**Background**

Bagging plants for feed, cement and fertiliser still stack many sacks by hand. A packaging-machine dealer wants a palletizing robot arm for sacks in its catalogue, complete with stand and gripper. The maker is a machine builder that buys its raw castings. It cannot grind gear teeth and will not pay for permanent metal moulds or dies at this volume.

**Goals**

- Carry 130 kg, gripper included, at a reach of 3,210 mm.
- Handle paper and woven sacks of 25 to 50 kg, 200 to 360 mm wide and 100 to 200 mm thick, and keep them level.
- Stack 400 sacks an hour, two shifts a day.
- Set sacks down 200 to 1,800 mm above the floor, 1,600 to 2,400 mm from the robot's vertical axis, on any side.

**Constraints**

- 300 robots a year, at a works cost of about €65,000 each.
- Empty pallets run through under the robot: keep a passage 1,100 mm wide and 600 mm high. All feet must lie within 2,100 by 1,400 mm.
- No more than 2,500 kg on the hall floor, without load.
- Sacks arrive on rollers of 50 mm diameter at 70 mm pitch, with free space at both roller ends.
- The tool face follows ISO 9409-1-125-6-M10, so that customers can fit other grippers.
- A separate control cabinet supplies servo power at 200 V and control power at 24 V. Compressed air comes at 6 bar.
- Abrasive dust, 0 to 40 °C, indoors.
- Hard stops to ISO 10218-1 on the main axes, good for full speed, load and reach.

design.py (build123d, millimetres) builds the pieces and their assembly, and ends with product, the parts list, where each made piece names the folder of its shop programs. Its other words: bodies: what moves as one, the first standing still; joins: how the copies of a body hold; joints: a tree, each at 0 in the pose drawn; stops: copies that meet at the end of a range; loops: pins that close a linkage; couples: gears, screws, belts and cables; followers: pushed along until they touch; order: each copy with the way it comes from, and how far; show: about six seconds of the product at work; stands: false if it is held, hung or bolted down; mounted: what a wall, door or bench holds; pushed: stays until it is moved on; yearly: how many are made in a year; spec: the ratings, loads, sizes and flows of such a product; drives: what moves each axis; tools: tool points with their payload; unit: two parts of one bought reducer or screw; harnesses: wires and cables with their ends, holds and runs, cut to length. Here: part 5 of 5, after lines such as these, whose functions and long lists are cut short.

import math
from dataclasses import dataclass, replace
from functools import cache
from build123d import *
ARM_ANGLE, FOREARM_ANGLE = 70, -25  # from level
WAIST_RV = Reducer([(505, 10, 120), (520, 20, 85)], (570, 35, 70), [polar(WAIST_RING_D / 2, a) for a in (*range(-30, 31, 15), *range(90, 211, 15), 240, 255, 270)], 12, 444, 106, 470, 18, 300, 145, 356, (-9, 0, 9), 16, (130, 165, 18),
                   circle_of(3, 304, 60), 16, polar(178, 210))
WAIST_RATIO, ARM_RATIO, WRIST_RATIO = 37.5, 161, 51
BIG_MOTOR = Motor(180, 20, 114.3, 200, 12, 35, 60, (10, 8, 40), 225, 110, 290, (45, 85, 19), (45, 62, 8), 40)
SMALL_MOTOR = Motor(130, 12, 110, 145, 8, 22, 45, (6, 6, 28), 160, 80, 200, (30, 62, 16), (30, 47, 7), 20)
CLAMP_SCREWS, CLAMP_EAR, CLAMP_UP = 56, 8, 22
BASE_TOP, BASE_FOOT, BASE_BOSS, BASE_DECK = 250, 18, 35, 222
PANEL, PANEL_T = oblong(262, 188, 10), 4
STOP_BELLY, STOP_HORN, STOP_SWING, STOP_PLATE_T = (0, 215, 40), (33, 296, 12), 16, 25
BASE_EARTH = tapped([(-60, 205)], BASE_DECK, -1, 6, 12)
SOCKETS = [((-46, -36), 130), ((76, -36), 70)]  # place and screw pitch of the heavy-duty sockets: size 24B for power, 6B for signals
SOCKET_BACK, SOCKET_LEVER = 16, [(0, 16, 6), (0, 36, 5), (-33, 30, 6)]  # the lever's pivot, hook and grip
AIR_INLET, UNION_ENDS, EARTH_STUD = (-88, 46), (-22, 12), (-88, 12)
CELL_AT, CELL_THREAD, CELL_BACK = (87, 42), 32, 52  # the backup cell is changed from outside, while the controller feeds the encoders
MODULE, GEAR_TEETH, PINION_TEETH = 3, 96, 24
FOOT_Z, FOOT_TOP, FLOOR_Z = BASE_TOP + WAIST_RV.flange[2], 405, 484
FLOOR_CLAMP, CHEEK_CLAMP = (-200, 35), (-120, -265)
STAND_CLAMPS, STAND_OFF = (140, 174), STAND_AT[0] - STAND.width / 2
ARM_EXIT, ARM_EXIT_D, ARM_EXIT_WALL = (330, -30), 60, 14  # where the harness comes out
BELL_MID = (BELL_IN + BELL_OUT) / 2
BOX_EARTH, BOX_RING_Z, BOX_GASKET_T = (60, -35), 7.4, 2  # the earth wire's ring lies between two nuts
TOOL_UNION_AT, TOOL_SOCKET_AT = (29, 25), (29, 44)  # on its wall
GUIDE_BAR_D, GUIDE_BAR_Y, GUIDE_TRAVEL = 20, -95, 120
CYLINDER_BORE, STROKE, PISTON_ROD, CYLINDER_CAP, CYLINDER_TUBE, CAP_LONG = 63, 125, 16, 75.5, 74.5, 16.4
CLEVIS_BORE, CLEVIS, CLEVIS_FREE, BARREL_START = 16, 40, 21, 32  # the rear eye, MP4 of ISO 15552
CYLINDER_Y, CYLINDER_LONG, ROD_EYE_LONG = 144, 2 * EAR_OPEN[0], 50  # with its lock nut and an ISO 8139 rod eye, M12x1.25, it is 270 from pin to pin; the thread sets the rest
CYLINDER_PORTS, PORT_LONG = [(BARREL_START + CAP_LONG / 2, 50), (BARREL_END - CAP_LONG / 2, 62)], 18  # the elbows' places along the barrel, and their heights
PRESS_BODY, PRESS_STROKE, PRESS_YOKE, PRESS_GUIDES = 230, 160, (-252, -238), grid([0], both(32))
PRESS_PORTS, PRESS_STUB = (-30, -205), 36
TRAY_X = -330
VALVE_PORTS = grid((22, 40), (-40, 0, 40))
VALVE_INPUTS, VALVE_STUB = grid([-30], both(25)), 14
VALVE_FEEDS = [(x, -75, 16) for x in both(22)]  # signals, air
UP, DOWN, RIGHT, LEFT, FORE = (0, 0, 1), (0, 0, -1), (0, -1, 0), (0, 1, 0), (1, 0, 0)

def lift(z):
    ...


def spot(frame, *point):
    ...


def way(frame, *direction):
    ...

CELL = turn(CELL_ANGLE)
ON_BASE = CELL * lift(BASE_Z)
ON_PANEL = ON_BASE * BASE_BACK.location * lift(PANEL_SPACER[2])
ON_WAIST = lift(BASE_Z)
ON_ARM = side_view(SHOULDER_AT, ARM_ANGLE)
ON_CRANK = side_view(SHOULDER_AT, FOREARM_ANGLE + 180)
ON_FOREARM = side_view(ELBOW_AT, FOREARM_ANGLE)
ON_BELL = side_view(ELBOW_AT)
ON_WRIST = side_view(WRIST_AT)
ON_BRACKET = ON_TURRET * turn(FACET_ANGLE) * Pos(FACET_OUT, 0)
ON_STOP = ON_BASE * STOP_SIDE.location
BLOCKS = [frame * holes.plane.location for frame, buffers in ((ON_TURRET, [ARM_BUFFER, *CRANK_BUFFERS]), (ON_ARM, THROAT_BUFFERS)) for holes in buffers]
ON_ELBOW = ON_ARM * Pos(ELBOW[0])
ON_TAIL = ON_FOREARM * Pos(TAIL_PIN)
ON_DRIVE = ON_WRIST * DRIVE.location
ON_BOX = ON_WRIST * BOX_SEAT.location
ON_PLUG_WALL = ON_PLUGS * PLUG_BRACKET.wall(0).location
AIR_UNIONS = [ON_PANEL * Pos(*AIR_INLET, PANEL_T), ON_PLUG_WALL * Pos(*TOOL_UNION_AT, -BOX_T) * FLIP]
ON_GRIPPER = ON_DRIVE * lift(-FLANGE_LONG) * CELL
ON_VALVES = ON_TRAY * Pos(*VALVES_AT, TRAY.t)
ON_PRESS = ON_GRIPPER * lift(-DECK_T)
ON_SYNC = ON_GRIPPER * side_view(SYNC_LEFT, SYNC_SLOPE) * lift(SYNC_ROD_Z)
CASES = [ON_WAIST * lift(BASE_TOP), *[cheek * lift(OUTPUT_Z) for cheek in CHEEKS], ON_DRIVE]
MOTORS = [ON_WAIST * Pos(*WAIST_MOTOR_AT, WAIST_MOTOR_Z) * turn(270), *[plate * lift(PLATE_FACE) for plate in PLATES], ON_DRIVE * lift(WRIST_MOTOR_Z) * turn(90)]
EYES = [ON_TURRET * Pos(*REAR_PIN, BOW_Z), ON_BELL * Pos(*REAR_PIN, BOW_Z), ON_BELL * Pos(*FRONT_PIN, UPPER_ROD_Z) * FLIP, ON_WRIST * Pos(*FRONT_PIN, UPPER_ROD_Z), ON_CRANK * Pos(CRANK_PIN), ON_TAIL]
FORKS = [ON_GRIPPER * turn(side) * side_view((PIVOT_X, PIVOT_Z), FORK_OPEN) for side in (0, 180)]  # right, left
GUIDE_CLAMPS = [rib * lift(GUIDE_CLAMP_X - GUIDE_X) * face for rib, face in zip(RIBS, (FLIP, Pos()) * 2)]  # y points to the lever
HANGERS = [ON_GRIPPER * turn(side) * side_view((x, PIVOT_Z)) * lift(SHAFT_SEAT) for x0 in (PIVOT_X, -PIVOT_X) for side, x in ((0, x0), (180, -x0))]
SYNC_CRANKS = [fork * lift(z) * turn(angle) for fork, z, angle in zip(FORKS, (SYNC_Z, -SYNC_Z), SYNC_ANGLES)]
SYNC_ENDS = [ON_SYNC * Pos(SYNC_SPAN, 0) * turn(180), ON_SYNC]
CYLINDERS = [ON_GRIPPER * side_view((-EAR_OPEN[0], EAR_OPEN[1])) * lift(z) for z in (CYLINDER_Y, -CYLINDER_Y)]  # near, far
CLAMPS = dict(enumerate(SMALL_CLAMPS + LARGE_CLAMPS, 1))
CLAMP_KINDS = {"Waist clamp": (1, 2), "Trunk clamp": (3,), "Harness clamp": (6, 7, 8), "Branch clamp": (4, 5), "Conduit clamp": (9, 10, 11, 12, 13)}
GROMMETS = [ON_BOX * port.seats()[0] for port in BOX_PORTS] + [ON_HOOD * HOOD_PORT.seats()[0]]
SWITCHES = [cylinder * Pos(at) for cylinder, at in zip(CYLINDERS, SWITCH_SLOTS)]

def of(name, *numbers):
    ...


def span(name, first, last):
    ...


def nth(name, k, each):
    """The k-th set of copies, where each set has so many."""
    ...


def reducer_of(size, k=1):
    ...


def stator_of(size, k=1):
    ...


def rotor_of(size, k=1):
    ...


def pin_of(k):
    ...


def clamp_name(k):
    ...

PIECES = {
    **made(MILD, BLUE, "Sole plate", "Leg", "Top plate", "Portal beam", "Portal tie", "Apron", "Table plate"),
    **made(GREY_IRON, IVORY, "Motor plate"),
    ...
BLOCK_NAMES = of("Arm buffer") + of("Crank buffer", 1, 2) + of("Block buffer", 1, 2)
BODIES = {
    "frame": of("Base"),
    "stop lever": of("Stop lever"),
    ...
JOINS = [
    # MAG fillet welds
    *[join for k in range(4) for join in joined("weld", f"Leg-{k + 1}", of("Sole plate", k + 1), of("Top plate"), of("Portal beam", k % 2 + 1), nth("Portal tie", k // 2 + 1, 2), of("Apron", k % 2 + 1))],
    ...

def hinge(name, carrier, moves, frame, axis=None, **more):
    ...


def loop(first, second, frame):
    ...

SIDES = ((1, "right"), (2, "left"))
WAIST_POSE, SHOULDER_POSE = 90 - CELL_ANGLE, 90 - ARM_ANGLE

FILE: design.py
# Shoulder and crank have their whole ranges, but not both at once: the controller keeps 30 to 150 degrees between the arms, and the gripper off the pedestal
JOINTS = [
    hinge("waist", "frame", "turret", CASES[0], range=[-180 - WAIST_POSE, 180 - WAIST_POSE]),
    hinge("shoulder", "turret", "lower arm", CASES[1], LEFT, range=[-41 - SHOULDER_POSE, 95 - SHOULDER_POSE]),
    hinge("crank", "turret", "crank", CASES[2], LEFT, range=[-17 + FOREARM_ANGLE, 117 + FOREARM_ANGLE], after={"shoulder": 30}),
    hinge("elbow", "lower arm", "forearm", ON_ELBOW, LEFT),
    hinge("push rod foot", "crank", "push rod", EYES[4], LEFT),
    hinge("bell pivot", "lower arm", "bell crank", ON_BELL * lift(BELL_MID), LEFT),
    hinge("bowed link foot", "turret", "bowed link", EYES[0], LEFT),
    hinge("upper rod root", "bell crank", "upper rod", EYES[2], LEFT),
    hinge("wrist pivot", "forearm", "wrist", ON_WRIST, LEFT),
    hinge("flange", "wrist", "gripper", ON_DRIVE, range=[-360, 360]),
    hinge("stop lever", "frame", "stop lever", ON_STOP, range=[-2 * STOP_SWING, 0], holds_by="load"),
    hinge("centre gear", "turret", "centre gear", CASES[0] * lift(WAIST_RV.length)),
    hinge("waist rotor", "turret", "waist rotor", MOTORS[0]),
    hinge("shoulder rotor", "turret", "shoulder rotor", MOTORS[1], LEFT),
    hinge("crank rotor", "turret", "crank rotor", MOTORS[2], LEFT),
    hinge("flange rotor", "wrist", "flange rotor", MOTORS[3]),
    hinge("right fork", "gripper", "right fork", FORKS[0]),
    hinge("left fork", "gripper", "left fork", FORKS[1]),
    *[{"name": f"{side} guide", "type": "slide", "on": f"{side} fork", "moves": f"{side} guide", "at": spot(GUIDE_CLAMPS[2 * k - 1]), "axis": way(FORKS[k - 1], -1, 0), "range": [0, GUIDE_TRAVEL],
       "holds_by": of("Guide clamp", 2 * k) + of("Guide bar", 2 * k)} for k, side in SIDES],
    hinge("sync rod", "left fork", "sync rod", ON_SYNC),
    hinge("near barrel", "left fork", "near barrel", CYLINDERS[0]),
    hinge("far barrel", "left fork", "far barrel", CYLINDERS[1]),
    {"name": "forks", "type": "slide", "on": "near barrel", "moves": "near piston", "at": spot(CYLINDERS[0], 150, 0), "axis": way(CYLINDERS[0], 1, 0), "range": [0, STROKE]},
    {"name": "far piston", "type": "slide", "on": "far barrel", "moves": "far piston", "at": spot(CYLINDERS[1], 150, 0), "axis": way(CYLINDERS[1], 1, 0)},
    {"name": "hold-down", "type": "slide", "on": "gripper", "moves": "presser", "at": spot(ON_PRESS, 0, 0, -100), "axis": DOWN, "range": [0, PRESS_STROKE]},
]
LOOPS = [loop("push rod", "forearm", ON_TAIL), loop("bowed link", "bell crank", EYES[1]), loop("upper rod", "wrist", EYES[3]), loop("sync rod", "right fork", SYNC_ENDS[0]),
         *[loop(f"{side} piston", "right fork", frame * Pos(CYLINDER_LONG, 0)) for side, frame in zip(("near", "far"), CYLINDERS)]]


# ---------------------------------------------------------------- order of assembly


def put(names, direction=None, travel=300):
    return {"put": names, **({"from": direction, "travel": travel} if direction else {})}


def group(name, steps, direction=None, travel=600, path=None):
    """Built on the bench, then fitted as one."""
    return [{"group": name, "steps": steps}, {"put": ["@" + name], "path": path} if path else put(["@" + name], direction, travel)]


def back(direction):
    return [-v for v in direction]


def fit_clamps(*numbers):
    return [put(names, way(CLAMPS[k]), 40) for k in numbers for names in ([clamp_name(k)], nth("Clamp screw", k, 2))]


def fit_blocks(*numbers):
    return [put(names, way(BLOCKS[k - 1]), 100) for k in numbers for names in ([BLOCK_NAMES[k - 1]], nth("Buffer screw", k, 2))]


def fit_bearing(place, k, direction, travel=80):
    return put(of(f"{place} bearing cup", k) + of(f"{place} bearing cone", k), direction, travel)


def fit_eye(k):
    out = way(EYES[k - 1])
    return [fit_bearing("Rod", 2 * k, back(out)), put(of("Rod seal", k), back(out)), put(pin_of(k)[:1], back(out)), fit_bearing("Rod", 2 * k - 1, out),
            put(of("Pin shim", k), out), put(of("Pin washer", 2 * k - 1), out), put(of("Pin screw", 2 * k - 1), out), put(of("Rod seal", 4 + k), out)]


def lock_pins(*numbers):
    return [put(of(name, 2 * k), back(way(EYES[k - 1])), travel) for k, travel in numbers for name in ("Pin washer", "Pin screw")]


def close_cheek(k, out):
    return [put(nth("Drive pin", k + 1, 3), out), put(nth("Carrier screw", k + 1, 9), out), put(of("Plate O-ring", k), out), put(of("Motor plate", k), out), put(nth("Ring screw", k, 24), out), put(of("Grease nipple", k + 1), out),
            put(of("Motor O-ring", k + 1), out), put(stator_of("Main", k + 1) + rotor_of("Main", k + 1), out), put(nth("Motor screw", k + 1, 4), out, 400)]


def fit_guide(k, outward):
    clamps = [(n, way(GUIDE_CLAMPS[n - 1], 0, 1)) for n in (2 * k - 1, 2 * k)]
    carriers = [step for n, _ in clamps for step in group(f"carrier {n}", [put(of("Guide rib", n)), put(of("Guide bar", n), outward), put(of("Rib screw", n), back(outward))], outward)]
    return [*[step for n, side in clamps for step in (put(of("Guide clamp", n), back(side), 80), put(nth("Mount screw", n, 2), side, 150))],
            *group(f"guide {k}", [put(of("Side guide", k)), *carriers, put(nth("Guide screw", k, 4), back(outward))], back(outward)),
            put(nth("Bar washer", k, 2), outward), put(nth("Bar screw", k, 2), outward), *[put(nth("Pinch screw", n, 2), back(side), 80) for n, side in clamps]]


def build_fork(k, direction=None):
    fork = FORKS[k - 1]
    along, outward, upward = way(fork), way(fork, 1, 0), way(fork, 0, 1)
    holders, levers = nth("Tine holder", k, 7), nth("Swing lever", k, 2)
    return group(f"fork {k}", [
        put(of("Tine bar", k)), *[put([holder], along, 500) for holder in holders[1:6]], put(levers[:1], back(along)), put(levers[1:], along), put(holders[:1], back(along)), put(holders[6:], along),
        put(of("Fork shaft", k), along, 700), put(nth("Cross pin", k, 4), back(outward), 80), put(nth("Tine", k, 7), back(upward), 100), put(nth("Tine screw", k, 7), outward, 80),
        *fit_guide(k, outward),
        *[step for n in (2 * k - 1, 2 * k) for step in (put(of("Fork bearing inner ring", n) + of("Fork bearing outer ring", n), way(HANGERS[n - 1])), put(of("Hanger", n), way(HANGERS[n - 1])))],
        put(of("Sync key", k), way(SYNC_CRANKS[k - 1], 1, 0), 20), *group(f"sync crank {k}", [put(of("Sync crank", k)), put(of("Sync pin", k), way(ON_SYNC))], way(ON_SYNC)),
        put(of("Sync screw", k), way(SYNC_CRANKS[k - 1], 0, 1), 80),
    ], direction)


def fit_cylinder(k, inward):
    return [put(of("Piston pin", k) + of("Barrel pin", k), inward, 30), *[put(of(name, k, 2 + k), back(inward), 25) for name in ("Ear washer", "Ear screw")],
            {"put": [f"{name}-{k}" for name in ("Fork cylinder", "Fork piston", "Piston eye ball", "Cylinder switch")], "path": [[(CLEVIS + 4) * v for v in inward], [0, 0, 200]]},
            put(of("Ball washer", 2 + k) + of("Ear washer", 4 + k), inward, 60), put(of("Ball retaining screw", 2 + k) + of("Ear screw", 4 + k), inward, 60)]


ALONG, ACROSS = way(CELL, 0, 1), way(CELL, 1, 0)
ORDER = [
    *group("pedestal", [
        put(of("Leg", 1)), put(of("Portal tie", 1, 2), ALONG), put(of("Leg", 2), ALONG), put(of("Portal beam", 1, 2), ACROSS), put(of("Leg", 3, 4), ACROSS), put(of("Portal tie", 3, 4), ACROSS),
        put(span("Sole plate", 1, 4), DOWN), put(of("Top plate"), UP), put(of("Apron", 1), back(ALONG)), put(of("Apron", 2), ALONG), put(of("Table plate"), UP)]),
    put(of("Base dowel") + of("Diamond pin"), UP),
    *group("base", [put(of("Base")), *group("lower stand", [put(of("Harness stand", 2)), *fit_clamps(1)], DOWN), put(of("Cover screw", 19, 20) + of("Drain screw"), DOWN), put(of("Earth lock washer", 2), DOWN), put(of("Earth screw", 2), DOWN),
                    put(of("Crash damper", 1), back(ALONG), 30), put(of("Crash damper", 2), ALONG, 30), put(of("Stop lever"), back(ACROSS)), put(of("Stop pivot"), back(ACROSS))], UP),
    put(span("Base washer", 1, 8), UP), put(span("Base bolt", 1, 8), UP),
    put(of("Base O-ring") + of("Tube O-ring"), UP), put(of("Cable tube"), UP), put(span("Sunk screw M6", 1, 4), UP),
    put(reducer_of("Waist"), UP), put(nth("Drive pin", 1, 3), UP), put(nth("Carrier screw", 1, 9), UP), put(of("Centre gear"), UP), put(span("Gear screw", 1, 8), UP),
    put(of("Turret O-ring"), UP), *group("turret", [put(of("Turret")), put(of("Stop dog"), DOWN), put(span("Dog screw", 1, 6), DOWN)], UP), put(span("Turret screw", 1, len(WAIST_RV.ring)), UP, 800), put(of("Tube seal"), UP, 600),
    put(of("Lifting eye", 1, 2) + of("Main buffer") + of("Grease nipple") + of("Motor O-ring"), UP, 600), *fit_blocks(1, 2, 3),
    *group("waist motor", [put(stator_of("Main") + rotor_of("Main")), put(of("Waist pinion"), DOWN), put(of("Medium washer", 1), DOWN), put(of("Pin screw", 9), DOWN)], UP, 800),

    put(nth("Motor screw", 1, 4), UP, 700),
    *group("stand", [put(of("Harness stand")), *fit_clamps(2, 6)], UP), put(of("Cover screw", 9, 10), UP, 700), *fit_clamps(3, 4, 5),
    put(reducer_of("Arm", 1), RIGHT), put(nth("Case screw", 1, 4), RIGHT),
    *group("lower arm", [put(of("Lower arm")), put(of("Hub O-ring", 1), RIGHT), put(of("Arm grommet") + of("Drain screw", 2), LEFT), *fit_clamps(7, 9, 10), *fit_blocks(4, 5)], path=[[0, 7, 0], [0, 0, 700]]),
    *close_cheek(1, RIGHT),
    put(reducer_of("Arm", 2), LEFT), put(nth("Case screw", 2, 4), LEFT),
    *group("crank", [put(of("Crank")), put(of("Hub O-ring", 2), LEFT), put(of("Crank pin") + of("Drain screw", 3), RIGHT), put(of("Large washer", 1), LEFT), put(of("Pin screw", 11), LEFT)],
           path=[[0, -6, 0], way(ON_CRANK, 900, 0)]),
    *close_cheek(2, LEFT),
    *group("push rod", [put(of("Push rod")), fit_bearing("Crank", 2, LEFT), put(of("Crank seal"), LEFT), fit_bearing("Crank", 1, RIGHT),
                        fit_bearing("Crank", 3, RIGHT), fit_bearing("Crank", 4, LEFT), put(of("Crank seal", 2), LEFT), put(of("Crank seal", 3), RIGHT)], path=[[0, -55, 0], [-900, 0, 0]]),
    put(of("Pin shim", 5), RIGHT), put(of("Medium washer", 2), RIGHT), put(of("Pin screw", 10), RIGHT), put(of("Crank cover"), RIGHT),
    *[put(names, way(ON_BRACKET, 1, 0)) for names in (of("Bracket dowel") + of("Short diamond pin"), of("Link bracket"), span("Bracket screw", 1, 4))],
    *group("forearm", [
        put(of("Forearm")), fit_bearing("Elbow", 1, RIGHT), fit_bearing("Elbow", 2, LEFT), put(of("Elbow seal", 1), RIGHT), put(of("Elbow seal", 2), LEFT),
        put(of("Hand hole cover", 1, 2), LEFT), put(span("Cover screw", 1, 8), LEFT), *fit_clamps(11, 12, 13)], UP),
    put(of("Elbow shaft"), RIGHT, 500), put(nth("Shaft screw", 1, 6), RIGHT), put(of("Shaft shim", 1), LEFT), put(of("Elbow sleeve"), LEFT), put(of("Preload screw", 1), LEFT),
    put(of("Tail shaft"), RIGHT), put(span("Sunk screw M6", 9, 12), RIGHT), put(of("Pin shim", 6), LEFT), put(of("Tail sleeve"), LEFT), put(of("Tail screw"), LEFT),
    *group("wrist", [
        put(of("Wrist housing")), fit_bearing("Pivot", 1, RIGHT), fit_bearing("Pivot", 2, LEFT), put(of("Pivot seal", 1), RIGHT), put(of("Pivot seal", 2), LEFT),
        *group("wrist drive", [put(reducer_of("Wrist")), put(of("Adapter O-ring"), UP), put(of("Motor adapter"), UP), put(of("Wrist motor O-ring") + of("Grease nipple", 4) + of("Adapter screw", 1, 2), UP),
                               put(stator_of("Wrist") + rotor_of("Wrist"), UP), put(span("Screw M8", 1, 4), UP)], DOWN),
        put(span("Wrist screw", 1, 12), DOWN), *group("tool flange", [put(of("Tool flange")), put(of("Flange cap") + of("Flange O-ring") + of("Short diamond pin", 2), UP), put(of("Drain screw", 4), ACROSS)], DOWN),
        put(span("Flange screw", 1, 6), DOWN), *group("junction box", [put(of("Junction box")), put(of("Earth stud"), back(FORE)), put(of("Earth lock washer", 3), FORE), put(of("Earth nut", 2), FORE), put(of("Earth nut", 3), FORE)], FORE),
        put(of("Plug bracket"), FORE), put(span("Cover screw", 11, 14), FORE), put(of("Air inlet", 2), RIGHT, 30), put(of("Inlet nut", 2), LEFT, 30),
        put(of("Conduit grommet"), LEFT), put(of("Motor grommet"), UP), put(of("Tool grommet", 1), DOWN)], FORE),
    put(of("Wrist shaft"), RIGHT), put(nth("Shaft screw", 2, 6), RIGHT), put(of("Shaft shim", 2), LEFT), put(of("Wrist sleeve"), LEFT), put(of("Preload screw", 2), LEFT),
    *group("upper rod", [put(of("Upper rod")), put(of("Rod eye", 1), way(ON_FOREARM, -1, 0)), put(of("Rod eye", 2), way(ON_FOREARM, 1, 0)), *fit_eye(3), *fit_eye(4)], RIGHT), *lock_pins((4, 300)),
    *group("bell crank", [put(of("Bell crank")), fit_bearing("Pivot", 4, LEFT), put(of("Pivot seal", 3), LEFT), fit_bearing("Pivot", 3, RIGHT),
                          *group("bowed link", [put(of("Bowed link")), *fit_eye(1), *fit_eye(2)], RIGHT), *lock_pins((2, 300))], RIGHT),
    put(of("Pin shim", 7), RIGHT), put(of("Large washer", 2), RIGHT), put(of("Pin screw", 12), RIGHT), put(of("Bell cap"), RIGHT), put(span("Sunk screw M6", 5, 8), RIGHT), *lock_pins((3, 300), (1, 100)),
    *group("gripper", [
        put(of("Gripper rail", 1)), put(span("Frame stay", 1, 3), ALONG), put(of("Gripper rail", 2), ALONG), put(of("Long screw M8", 1, 3, 5), back(ALONG)), put(of("Long screw M8", 2, 4, 6), ALONG),
        put(span("Slot nut", 1, 20), ACROSS, 900), put(of("End plate", 1), ACROSS), put(nth("End screw", 1, 4), ACROSS), put(of("End plate", 2), back(ACROSS)), put(nth("End screw", 2, 4), back(ACROSS)),
        put(of("Gripper deck"), UP), put(span("Washer M8", 1, 8), UP), put(span("Screw M8", 5, 12), UP), *fit_clamps(8), put(of("Press cylinder") + of("Press yoke"), DOWN), put(of("Press screw", 1, 2) + of("Pilot ring") + of("Tool dowel"), UP),
        *group("valves", [put(of("Valve tray")), put(of("Valve terminal"), UP), put(span("Cover screw", 15, 18), DOWN)], UP), put(span("Tray screw", 1, 4), UP),
        *group("forks", [
            *build_fork(1), *build_fork(2, back(ACROSS)), *fit_cylinder(1, ALONG), *fit_cylinder(2, back(ALONG)),
            *group("sync rod", [put(of("Sync rod")), *[put(names, way(SYNC_ENDS[k - 1], -1, 0)) for k in (1, 2) for names in (of("Lock nut", k), of("Rod end", k) + of("Rod end ball", k))]], back(ALONG)),
            put(of("Ball washer", 1, 2), back(ALONG)), put(of("Ball retaining screw", 1, 2), back(ALONG))], DOWN),
        put(span("Screw M8", 13, 20), DOWN, 600)], DOWN),
    put(span("Tool screw", 1, 6), DOWN, 700), put(of("Press pad"), DOWN), put(of("Pad screw", 1, 2), DOWN),
    put(of("Connector gasket"), ALONG), put(span("Panel spacer", 1, 6), ALONG),
    *group("connector plate", [
        put(of("Connector plate")), put(of("Power socket") + of("Signal socket") + of("Air inlet") + of("Cell holder") + of("Earth screw"), ALONG), put(span("Socket screw", 1, 8), ALONG),
        put(of("Inlet nut") + of("Holder nut") + of("Earth lock washer"), back(ALONG)), put(of("Earth nut"), back(ALONG)),
        put(span("Board standoff", 1, 4), back(ALONG)), put(span("Standoff screw", 1, 4), ALONG), put(of("Battery board"), back(ALONG)), put(span("Board screw", 1, 4), back(ALONG))], ALONG),
    put(span("Panel screw", 1, 6), ALONG),
    *group("junction lid", [put(of("Junction lid")), put(of("Junction gasket"), back(FORE))], FORE), put(of("Lid screw", 1, 2), LEFT), put(of("Lid screw", 3, 4), RIGHT),
    {"put": of("Valve hood"), "path": [[0, 0, 64], [-300 * v for v in ACROSS]]}, put(of("Tool grommet", 2), back(ALONG), 100), put(of("Lid screw", 5, 6), ACROSS, 20), put(of("Lid screw", 7, 8), back(ACROSS)),
]


# ---------------------------------------------------------------- wiring
# The controller stands in its own cabinet; its two cables plug into the base. Its stop circuit opens the drives' contactors and drops the brake supply.
#   Motors:   3 x 200 V from the four servo drives, power socket: waist, shoulder and crank 35 A (10 mm2), flange 10 A (1.5 mm2), each with its earth
#   Earth:    from the power socket's frame to screws in the connector plate, the base casting and the junction box
#   Brakes:   24 V from four brake outputs, power socket: 1.2 A each, flange 0.8 A
#   Encoders: 24 V, 0.16 A, and four twisted serial pairs, signal socket, to the battery board, which makes 5.12 V, 0.6 A; the farthest encoder, the flange's, gets 4.93 V
#   Backup:   the 3.6 V cell beside the board keeps the turn counts for four years
#   Screens:  each signal cable that lies beside motor wires has one; its drain wire has a pin of its own in every plug, up to the controller's earth
#   Gripper:  24 V, 0.4 A, signal socket: six valve outputs; inputs for forks shut, forks open and air pressure; the tool loop plugs on in the junction box
#   Air:      6 bar from the inlet, hose 8, to the valve terminal; hoses 6 to the three cylinders

AXES = ["waist", "shoulder", "crank", "flange"]
ENCODER_CORES = [("+5V", "red", 0.15), ("GND", "black", 0.15), ("SD{}P", "green", 0.02), ("SD{}N", "yellow", 0.02), ("VBAT", "pink", 0.001), ("GND", "grey", 0.001), ("SCREEN", "screen", 0)]
LINK_CORES = {"+24V_IN": "red", "GND": "black", "SD1P": "white", "SD1N": "brown", "SD2P": "green", "SD2N": "yellow", "SD3P": "grey", "SD3N": "pink", "SD4P": "blue", "SD4N": "violet", "SCREEN": "screen"}
TOOL_CORES = {"+24V": "brown", "0V": "blue", "SHUT_A": "white", "OPEN_A": "green", "PRESS": "pink", "RELEASE": "yellow", "SHUT_B": "black", "OPEN_B": "grey", "IS_SHUT": "red", "IS_OPEN": "violet", "AIR_OK": "orange"}


def end(copy, by, frame, at, out, **more):
    return {"on": copy, "by": by, "at": spot(frame, *at), "out": way(frame, *out), **more}


def insert(copy, at, columns, rows, pitch, rise):
    """The crimp contacts in the back of a base socket."""
    z = PANEL_T - SOCKET_BACK
    places = [(at[0] + (c - (columns - 1) / 2) * pitch, at[1] + (r - (rows - 1) / 2) * rise, z) for c in range(columns) for r in range(rows)]
    return end(copy, "ferrule", ON_PANEL, (*at, z), DOWN, pins={str(n): spot(ON_PANEL, *p) for n, p in enumerate(places, 1)})


def motor_ends(k):
    size, n, motor, plug = ("Main", k + 1, BIG_MOTOR, "M40 6") if k < 3 else ("Wrist", 1, SMALL_MOTOR, "M17 6")
    more = {"exit": DOWN} if k == 0 else {"fitted_in_place": True} if k == 3 else {}
    return {f"{AXES[k]} power": end(f"{size} motor housing-{n}", plug, MOTORS[k], motor.power_socket, (0, -1), **more),
            f"{AXES[k]} encoder": end(f"{size} motor cap-{n}", "M12 8", MOTORS[k], motor.encoder_socket, (0, -1), **more),
            f"{AXES[k]} board": {"board": "Battery board-1", "ref": f"J{k + 2}", "keyed": "by the axis number on its sleeve"}}


def motor_wires(k):
    size, amps, brake = ("10 mm2", 35, 1.2) if k < 3 else ("1.5 mm2", 10, 0.8)
    module, brakes = 4 * k, 16 + 2 * k  # each motor has a module of the power socket; the brakes share the last two
    cores = [(f"U{k + 1}", module + 1, size, "black", amps), (f"V{k + 1}", module + 2, size, "brown", amps), ("PE", module + 4, size, "green-yellow", 0),
             (f"BRAKE{k + 1}", brakes + 1, "0.5 mm2", "red", brake), (f"BRAKE{k + 1}_0V", brakes + 2, "0.5 mm2", "blue", brake), (f"W{k + 1}", module + 3, size, "grey", amps)]
    return [[net, f"power.{contact}", f"{AXES[k]} power.{pin}", f"{mm2} flex PTFE 600 V {colour}", load] for pin, (net, contact, mm2, colour, load) in enumerate(cores, 1)]


def tool_cores(offset=0):
    return [[net, str(offset + pin), str(pin), colour, 0.4 if pin < 3 else 0.06] for pin, (net, colour) in enumerate(TOOL_CORES.items(), 1)]


def tool_pair(side):
    """The arm's side (1) or the tool's (-1) of the plug pair and of the hose union in the junction box."""
    return {"tool plug": end("Plug bracket-1", "Micro-Fit 2x6", ON_PLUG_WALL, TOOL_SOCKET_AT, (0, 0, side), row=UP, **({"mates": "Arm.tool plug"} if side < 0 else {})),
            "tool air": end("Air inlet-2", "fitting", AIR_UNIONS[1], (0, 0, UNION_ENDS[side < 0]), (0, 0, -side))}


def clamped(k):
    return {"by": clamp_name(k), "at": spot(CLAMPS[k], 0, 0, STAND_OFF if k in CLAMP_KINDS["Waist clamp"] else CLAMP_UP), "along": way(CLAMPS[k], *FORE)}


def grommet(k, copy):
    return {"by": copy, "at": spot(GROMMETS[k]), "along": way(GROMMETS[k])}


def breakout(frame, at, along):
    return {"at": spot(frame, *at), "along": way(frame, *along)}


def run(first, length, last, frame=None, *points, cover="sleeve"):
    via = [first, length, *[spot(frame, *p) for p in points], last]
    return {"via": via, "cover": cover} if cover else via


def lead(name, kind, d, length, first, last, points, **more):
    return {"name": name, "after": "@gripper", "ends": {"valve": first, "cylinder": last}, "runs": [run("valve", length, "cylinder", ON_GRIPPER, *points, cover=None)],
            "cables": [{"kind": kind, "d": d, "from": "valve", "to": "cylinder", **more}]}


def hose(name, length, port, copy, frame, at, *points):
    return lead(name, "blue PU hose", 6, length, end("Valve terminal-1", "fitting", ON_VALVES, (*VALVE_PORTS[port], -VALVE_STUB), DOWN), end(copy, "fitting", frame, at, (-1, 0)), points)


def fork_hose(name, length, port, k, side, *points):
    x, high = CYLINDER_PORTS[side]
    return hose(name, length, port, f"Fork cylinder-{k + 1}", CYLINDERS[k], (x - PORT_LONG, high), *points)


def switch_lead(name, length, k, *points):
    plug = end("Valve terminal-1", "M8 3", ON_VALVES, (*VALVE_INPUTS[k], -VALVE_STUB), DOWN, keyed="by the label on its lead")
    return lead(name, "3x0.14 robot cable", 3, length, plug, end(f"Cylinder switch-{k + 1}", "lead", SWITCHES[k], (-14, 3), (-1, 0.5)), points, amps=0.02)


CONDUIT, SIGNAL_CABLE = "conduit 29", "6x0.14 screened twisted-pair robot cable"
ARM_HARNESS = {
    "name": "Arm",
    "after": "Connector gasket-1",
    "ends": {
        "power": insert("Power socket-1", SOCKETS[0][0], 7, 4, 14.6, 8), "signal": insert("Signal socket-1", SOCKETS[1][0], 4, 6, 8, 4.8),
        "air": end("Air inlet-1", "fitting", AIR_UNIONS[0], (0, 0, UNION_ENDS[0]), DOWN),
        "earth": end("Earth screw-1", "ring M6", ON_PANEL, EARTH_STUD, (0, -0.5, -1), row=way(ON_PANEL, *DOWN)),
        "casting": end("Earth screw-2", "ring M6", ON_BASE, (*BASE_EARTH.at[0], BASE_DECK), (0, 1, -0.6), row=DOWN),
        "box earth": end("Earth stud-1", "ring M6", ON_BOX, (*BOX_EARTH, BOX_RING_Z), (0, 1, 0.3), row=FORE),
        "link": {"board": "Battery board-1", "ref": "J1"},
        **{name: plug for k in range(4) for name, plug in motor_ends(k).items()},
        **tool_pair(1),
    },
    "holds": {
        **{f"c{k}": clamped(k) for k in CLAMPS if k != 8},
        "g1": grommet(0, "Conduit grommet-1"), "g2": grommet(1, "Motor grommet-1"),
        "board": breakout(ON_BASE, (0, 205, 140), (0, 1, 0.4)), "base": breakout(ON_BASE, (0, 155, 122), (0, 1, 0.3)),
        "floor": breakout(ON_WAIST, (FLOOR_CLAMP[0] - 45, FLOOR_CLAMP[1], FLOOR_Z + CLAMP_UP), FORE), "waist": breakout(ON_WAIST, (-305, -130, 550), (0, -0.8, 0.6)),
        "shoulder": breakout(ON_WAIST, (250, -555, 520), (0, -0.5, 1)), "crank": breakout(ON_WAIST, (250, 555, 520), (0, 0.5, 1)),
        "arm": breakout(ON_ARM, (40, 0, 68), (1, 0, -0.25)), "box": breakout(ON_BOX, (92, 25, 34), FORE),
        "flange": breakout(ON_BOX, (-62, 100, 34), (0, 1)),
    },
    "runs": [
        *[run(name, length, "base", cover=None) for name, length in (("power", 185), ("signal", 200), ("air", 210), ("earth", 215), ("casting", 145), ("board", 53))],
        *[run(name, 130, "board", cover=None) for name in ("link", *[f"{axis} board" for axis in AXES])],
        # Between the waist's clamps the cores hang loose and greased on the axis, clear of the tube. They are clamped untwisted at mid-range, and twist 310 degrees a metre each way, of the 400 that the thickest bears.
        run("base", 240, "c1", ON_BASE, (0, 95, 75), (0, 48, 24)), run("c1", 580, "c2", cover=None),
        run("c2", 400, "c3", ON_WAIST, (-28, 25, 720), (-56, 52, 660), (-66, 54, 565), (-130, 38, 510)), run("c2", 190, "c6", ON_WAIST, (41, 0, 720)),
        run("c3", 45, "floor"), run("floor", 205, "waist", ON_WAIST, (-305, -30, 508)), run("waist", 550, "c4", ON_WAIST, (-270, -230, 575), (-160, -295, 545), (0, -285, 525)),
        run("floor", 590, "c5", ON_WAIST, (-275, 130, 505), (-150, 255, 505), (30, 278, 530)),
        run("c4", 410, "shoulder", ON_WAIST, (215, -330, 485), (250, -460, 440)), run("c5", 410, "crank", ON_WAIST, (215, 330, 485), (250, 460, 440)),
        *[run(axis, length, f"{axis} power") for axis, length in zip(AXES, (120, 95, 95, 85))],
        *[run(axis, length, f"{axis} encoder", cover=None) for axis, length in zip(AXES, (245, 190, 190, 120))],
        run("c6", 400, "c7", ON_WAIST, (140, -25, 535), (200, -65, 620)), run("c7", 92, "arm"),
        run("arm", 620, "c9", ON_ARM, (200, -15, 20), (*ARM_EXIT, -106), (430, -25, -178), cover=CONDUIT), run("c9", 391, "c10", cover=CONDUIT),
        run("c10", 940, "c11", ON_BELL, (-10, -70, -330), (30, 60, -430), (110, 130, -320), cover=CONDUIT), run("c11", 443, "c12", cover=CONDUIT), run("c12", 510, "c13", cover=CONDUIT),
        run("c13", 925, "g1", ON_WRIST, (-60, 50, -190), (200, 0, -270), (375, 30, -230), cover=CONDUIT),
        run("g1", 16, "box"), run("box", 180, "g2", ON_BOX, (37, 48, 34)), run("g2", 31, "flange"), *[run("box", length, name, cover=None) for name, length in (("tool plug", 49), ("tool air", 36), ("box earth", 70))],
    ],
    "wires": [*[wire for k in range(4) for wire in motor_wires(k)], ["PE", "power.25", "earth.1", "10 mm2 green-yellow"], ["PE", "power.28", "casting.1", "10 mm2 green-yellow"],
              ["PE", "power.26", "box earth.1", "1.5 mm2 flex PTFE 600 V green-yellow"]],
    "cables": [*[{"kind": SIGNAL_CABLE, "from": f"{axis} board", "to": f"{axis} encoder",
                  "cores": [[net.format(k), str(pin), str(pin), colour, amps] for pin, (net, colour, amps) in enumerate(ENCODER_CORES, 1)]} for k, axis in enumerate(AXES, 1)],
               {"kind": "10x0.14 screened twisted-pair cable", "from": "signal", "to": "link",
                "cores": [[net, str(pin), str(pin), colour, 0.16 if pin < 3 else 0.02] for pin, (net, colour) in enumerate(LINK_CORES.items(), 1)]},
               *[{"kind": SIGNAL_CABLE, "from": "signal", "to": "tool plug", "cores": [*tool_cores(len(LINK_CORES))[6 * k:6 * k + 6], ["SCREEN", str(23 + k), "12", "screen", 0]]} for k in (0, 1)],
               {"kind": "blue PU hose", "d": 8, "from": "air", "to": "tool air"}],
}
# The tool loop winds round the flange, a full turn each way. It wears first, and comes off with the gripper.
TOOL_LOOP = {
    "name": "Tool loop",
    "after": "Connector gasket-1",
    "ends": {**tool_pair(-1),
             "valve plug": end("Valve terminal-1", "M12 12", ON_VALVES, VALVE_FEEDS[0], (0, -1)), "valve air": end("Valve terminal-1", "fitting", ON_VALVES, VALVE_FEEDS[1], (0, -1))},
    "holds": {"g3": grommet(2, "Tool grommet-1"), "c8": clamped(8), "g4": grommet(3, "Tool grommet-2"), "hood": breakout(ON_GRIPPER, (TRAY_X, -30, 21), (0, 1))},
    "runs": [run("tool plug", 116, "g3", cover=None), run("tool air", 113, "g3", cover=None),
             run("g3", 980, "c8", ON_DRIVE, (190, 20, -55), (320, 60, -75), (380, -60, -75), (270, -150, -78), (90, -110, -82), cover="spiral"),
             run("c8", 218, "g4", cover="spiral"), run("g4", 20, "hood", cover=None), run("hood", 72, "valve plug", cover=None), run("hood", 116, "valve air", cover=None)],
    "cables": [{"kind": "12x0.25 robot cable", "from": "tool plug", "to": "valve plug", "cores": [*tool_cores(), ["SCREEN", "12", "12", "white-green", 0]]}, {"kind": "blue PU hose", "d": 8, "from": "tool air", "to": "valve air"}],
}
CELL_LEAD = {
    "name": "Cell lead",
    "after": "Board screw-1",
    "ends": {"cell": end("Cell holder-1", "lead", ON_PANEL, (*CELL_AT, PANEL_T - CELL_BACK), DOWN), "board": {"board": "Battery board-1", "ref": "BT1"}},
    "runs": [run("cell", 120, "board", cover="twisted")],
    "wires": [["CELL", "cell.1", "board.1", "AWG24 red", 0.001], ["GND", "cell.2", "board.2", "AWG24 black", 0.001]],
}
HARNESSES = [
    ARM_HARNESS, TOOL_LOOP, CELL_LEAD,
    fork_hose("Near shut hose", 380, 0, 0, 0), fork_hose("Near open hose", 505, 3, 0, 1, (-150, -110, -75)), fork_hose("Far shut hose", 230, 2, 1, 0), fork_hose("Far open hose", 370, 5, 1, 1, (-150, 150, -80)),
    hose("Press hose", 325, 4, "Press cylinder-1", ON_PRESS, (-PRESS_STUB, 0, PRESS_PORTS[0])), hose("Release hose", 385, 1, "Press cylinder-1", ON_PRESS, (-PRESS_STUB, 0, PRESS_PORTS[1]), (-150, 40, -150)),
    switch_lead("Shut switch lead", 555, 0, (-200, -90, -85)), switch_lead("Open switch lead", 320, 1, (-220, 105, -100)),
]
product = {
    "name": "Sack palletizing robot",
    "yearly": 300,
    "pieces": PIECES,
    "bodies": BODIES,
    "joins": JOINS,
    "joints": JOINTS,
    "loops": LOOPS,
    "couples": [
        {"follows": "centre gear", "drive": "waist", "ratio": -WAIST_RATIO, "between": ["Waist input gear-1", "Waist eccentric shaft-1"], "unit": True},
        {"follows": "waist rotor", "drive": "centre gear", "ratio": -GEAR_TEETH / PINION_TEETH, "between": ["Waist pinion-1", "Centre gear-1"]},
        {"follows": "shoulder rotor", "drive": "shoulder", "ratio": ARM_RATIO, "between": ["Arm input gear-1", "Arm eccentric shaft-1"], "unit": True},
        {"follows": "crank rotor", "drive": "crank", "ratio": ARM_RATIO, "between": ["Arm input gear-2", "Arm eccentric shaft-4"], "unit": True},
        {"follows": "flange rotor", "drive": "flange", "ratio": WRIST_RATIO, "between": ["Wrist input gear-1", "Wrist eccentric shaft-1"], "unit": True},
    ],
    "stops": [*[{"joint": "forks", "at": at, "between": ["Fork piston-1", "Fork cylinder-1"]} for at in (0, STROKE)],
              *[{"joint": "hold-down", "at": at, "between": ["Press yoke-1", "Press cylinder-1"]} for at in (0, PRESS_STROKE)],
              *[{"joint": f"{side} guide", "at": 0, "between": of("Side guide", k) + of("Swing lever", 2 * k)} for k, side in SIDES],
              *[{"joint": f"{side} guide", "at": GUIDE_TRAVEL, "between": of("Bar washer", 2 * k) + of("Guide clamp", 2 * k)} for k, side in SIDES],
              *[{"joint": "stop lever", "at": at, "between": ["Stop lever-1", damper]} for at, damper in zip((0, -2 * STOP_SWING), of("Crash damper", 1, 2))]],
    "followers": [{"joint": "stop lever", "between": ["Stop lever-1", "Stop dog-1"], "pushed": True}],
    # Torques: the motor's, times the ratio, times an efficiency of 0.8, and no more than the reducer's rating
    "drives": [
        {"joint": "waist", "by": ["Main motor stator-1", "Main motor rotor-1"], "rated": 4200, "peak": 10400, "speed": 130, "brake": True},
        {"joint": "shoulder", "by": ["Main motor stator-2", "Main motor rotor-2"], "rated": 4400, "peak": 11000, "speed": 115, "brake": True},
        {"joint": "crank", "by": ["Main motor stator-3", "Main motor rotor-3"], "rated": 4400, "peak": 11000, "speed": 115, "brake": True},
        {"joint": "flange", "by": ["Wrist motor stator-1", "Wrist motor rotor-1"], "rated": 385, "peak": 1100, "speed": 400, "brake": True},
        {"joint": "forks", "by": ["Fork cylinder-1", "Fork piston-1"], "rated": 1570, "peak": 1870, "speed": 300},  # the far cylinder adds as much again
        {"joint": "hold-down", "by": ["Press cylinder-1", "Press yoke-1"], "rated": 225, "peak": 295, "speed": 500},
    ],
    "tools": [{"on": "Tool flange-1", "at": spot(ON_GRIPPER), "payload_kg": 130}],
    "harnesses": HARNESSES,
    "order": ORDER,
    "show": [
        {"move": {"shoulder": 14, "crank": 12}, "seconds": 0.8},
        {"move": {"forks": STROKE, "hold-down": 100}, "seconds": 0.7},
        {"move": {"shoulder": -12, "crank": -8}, "seconds": 0.8},
        {"move": {"waist": -42, "flange": 132}, "seconds": 0.9},
        {"move": {"shoulder": 36, "crank": 36}, "seconds": 1},
        {"move": {"forks": 0, "hold-down": 0}, "seconds": 0.7},
        {"move": {"shoulder": 0, "crank": 0}, "seconds": 0.8},
        {"move": {"waist": 0, "flange": 0}, "seconds": 0.8},
    ],
    "stands": False,
    "mounted": span("Sole plate", 1, 4),  # on eight M20 anchors in the floor
    "spec": {"grams": 1840000, "mates": [["Tool flange-1", "PCD 125"]]},
}
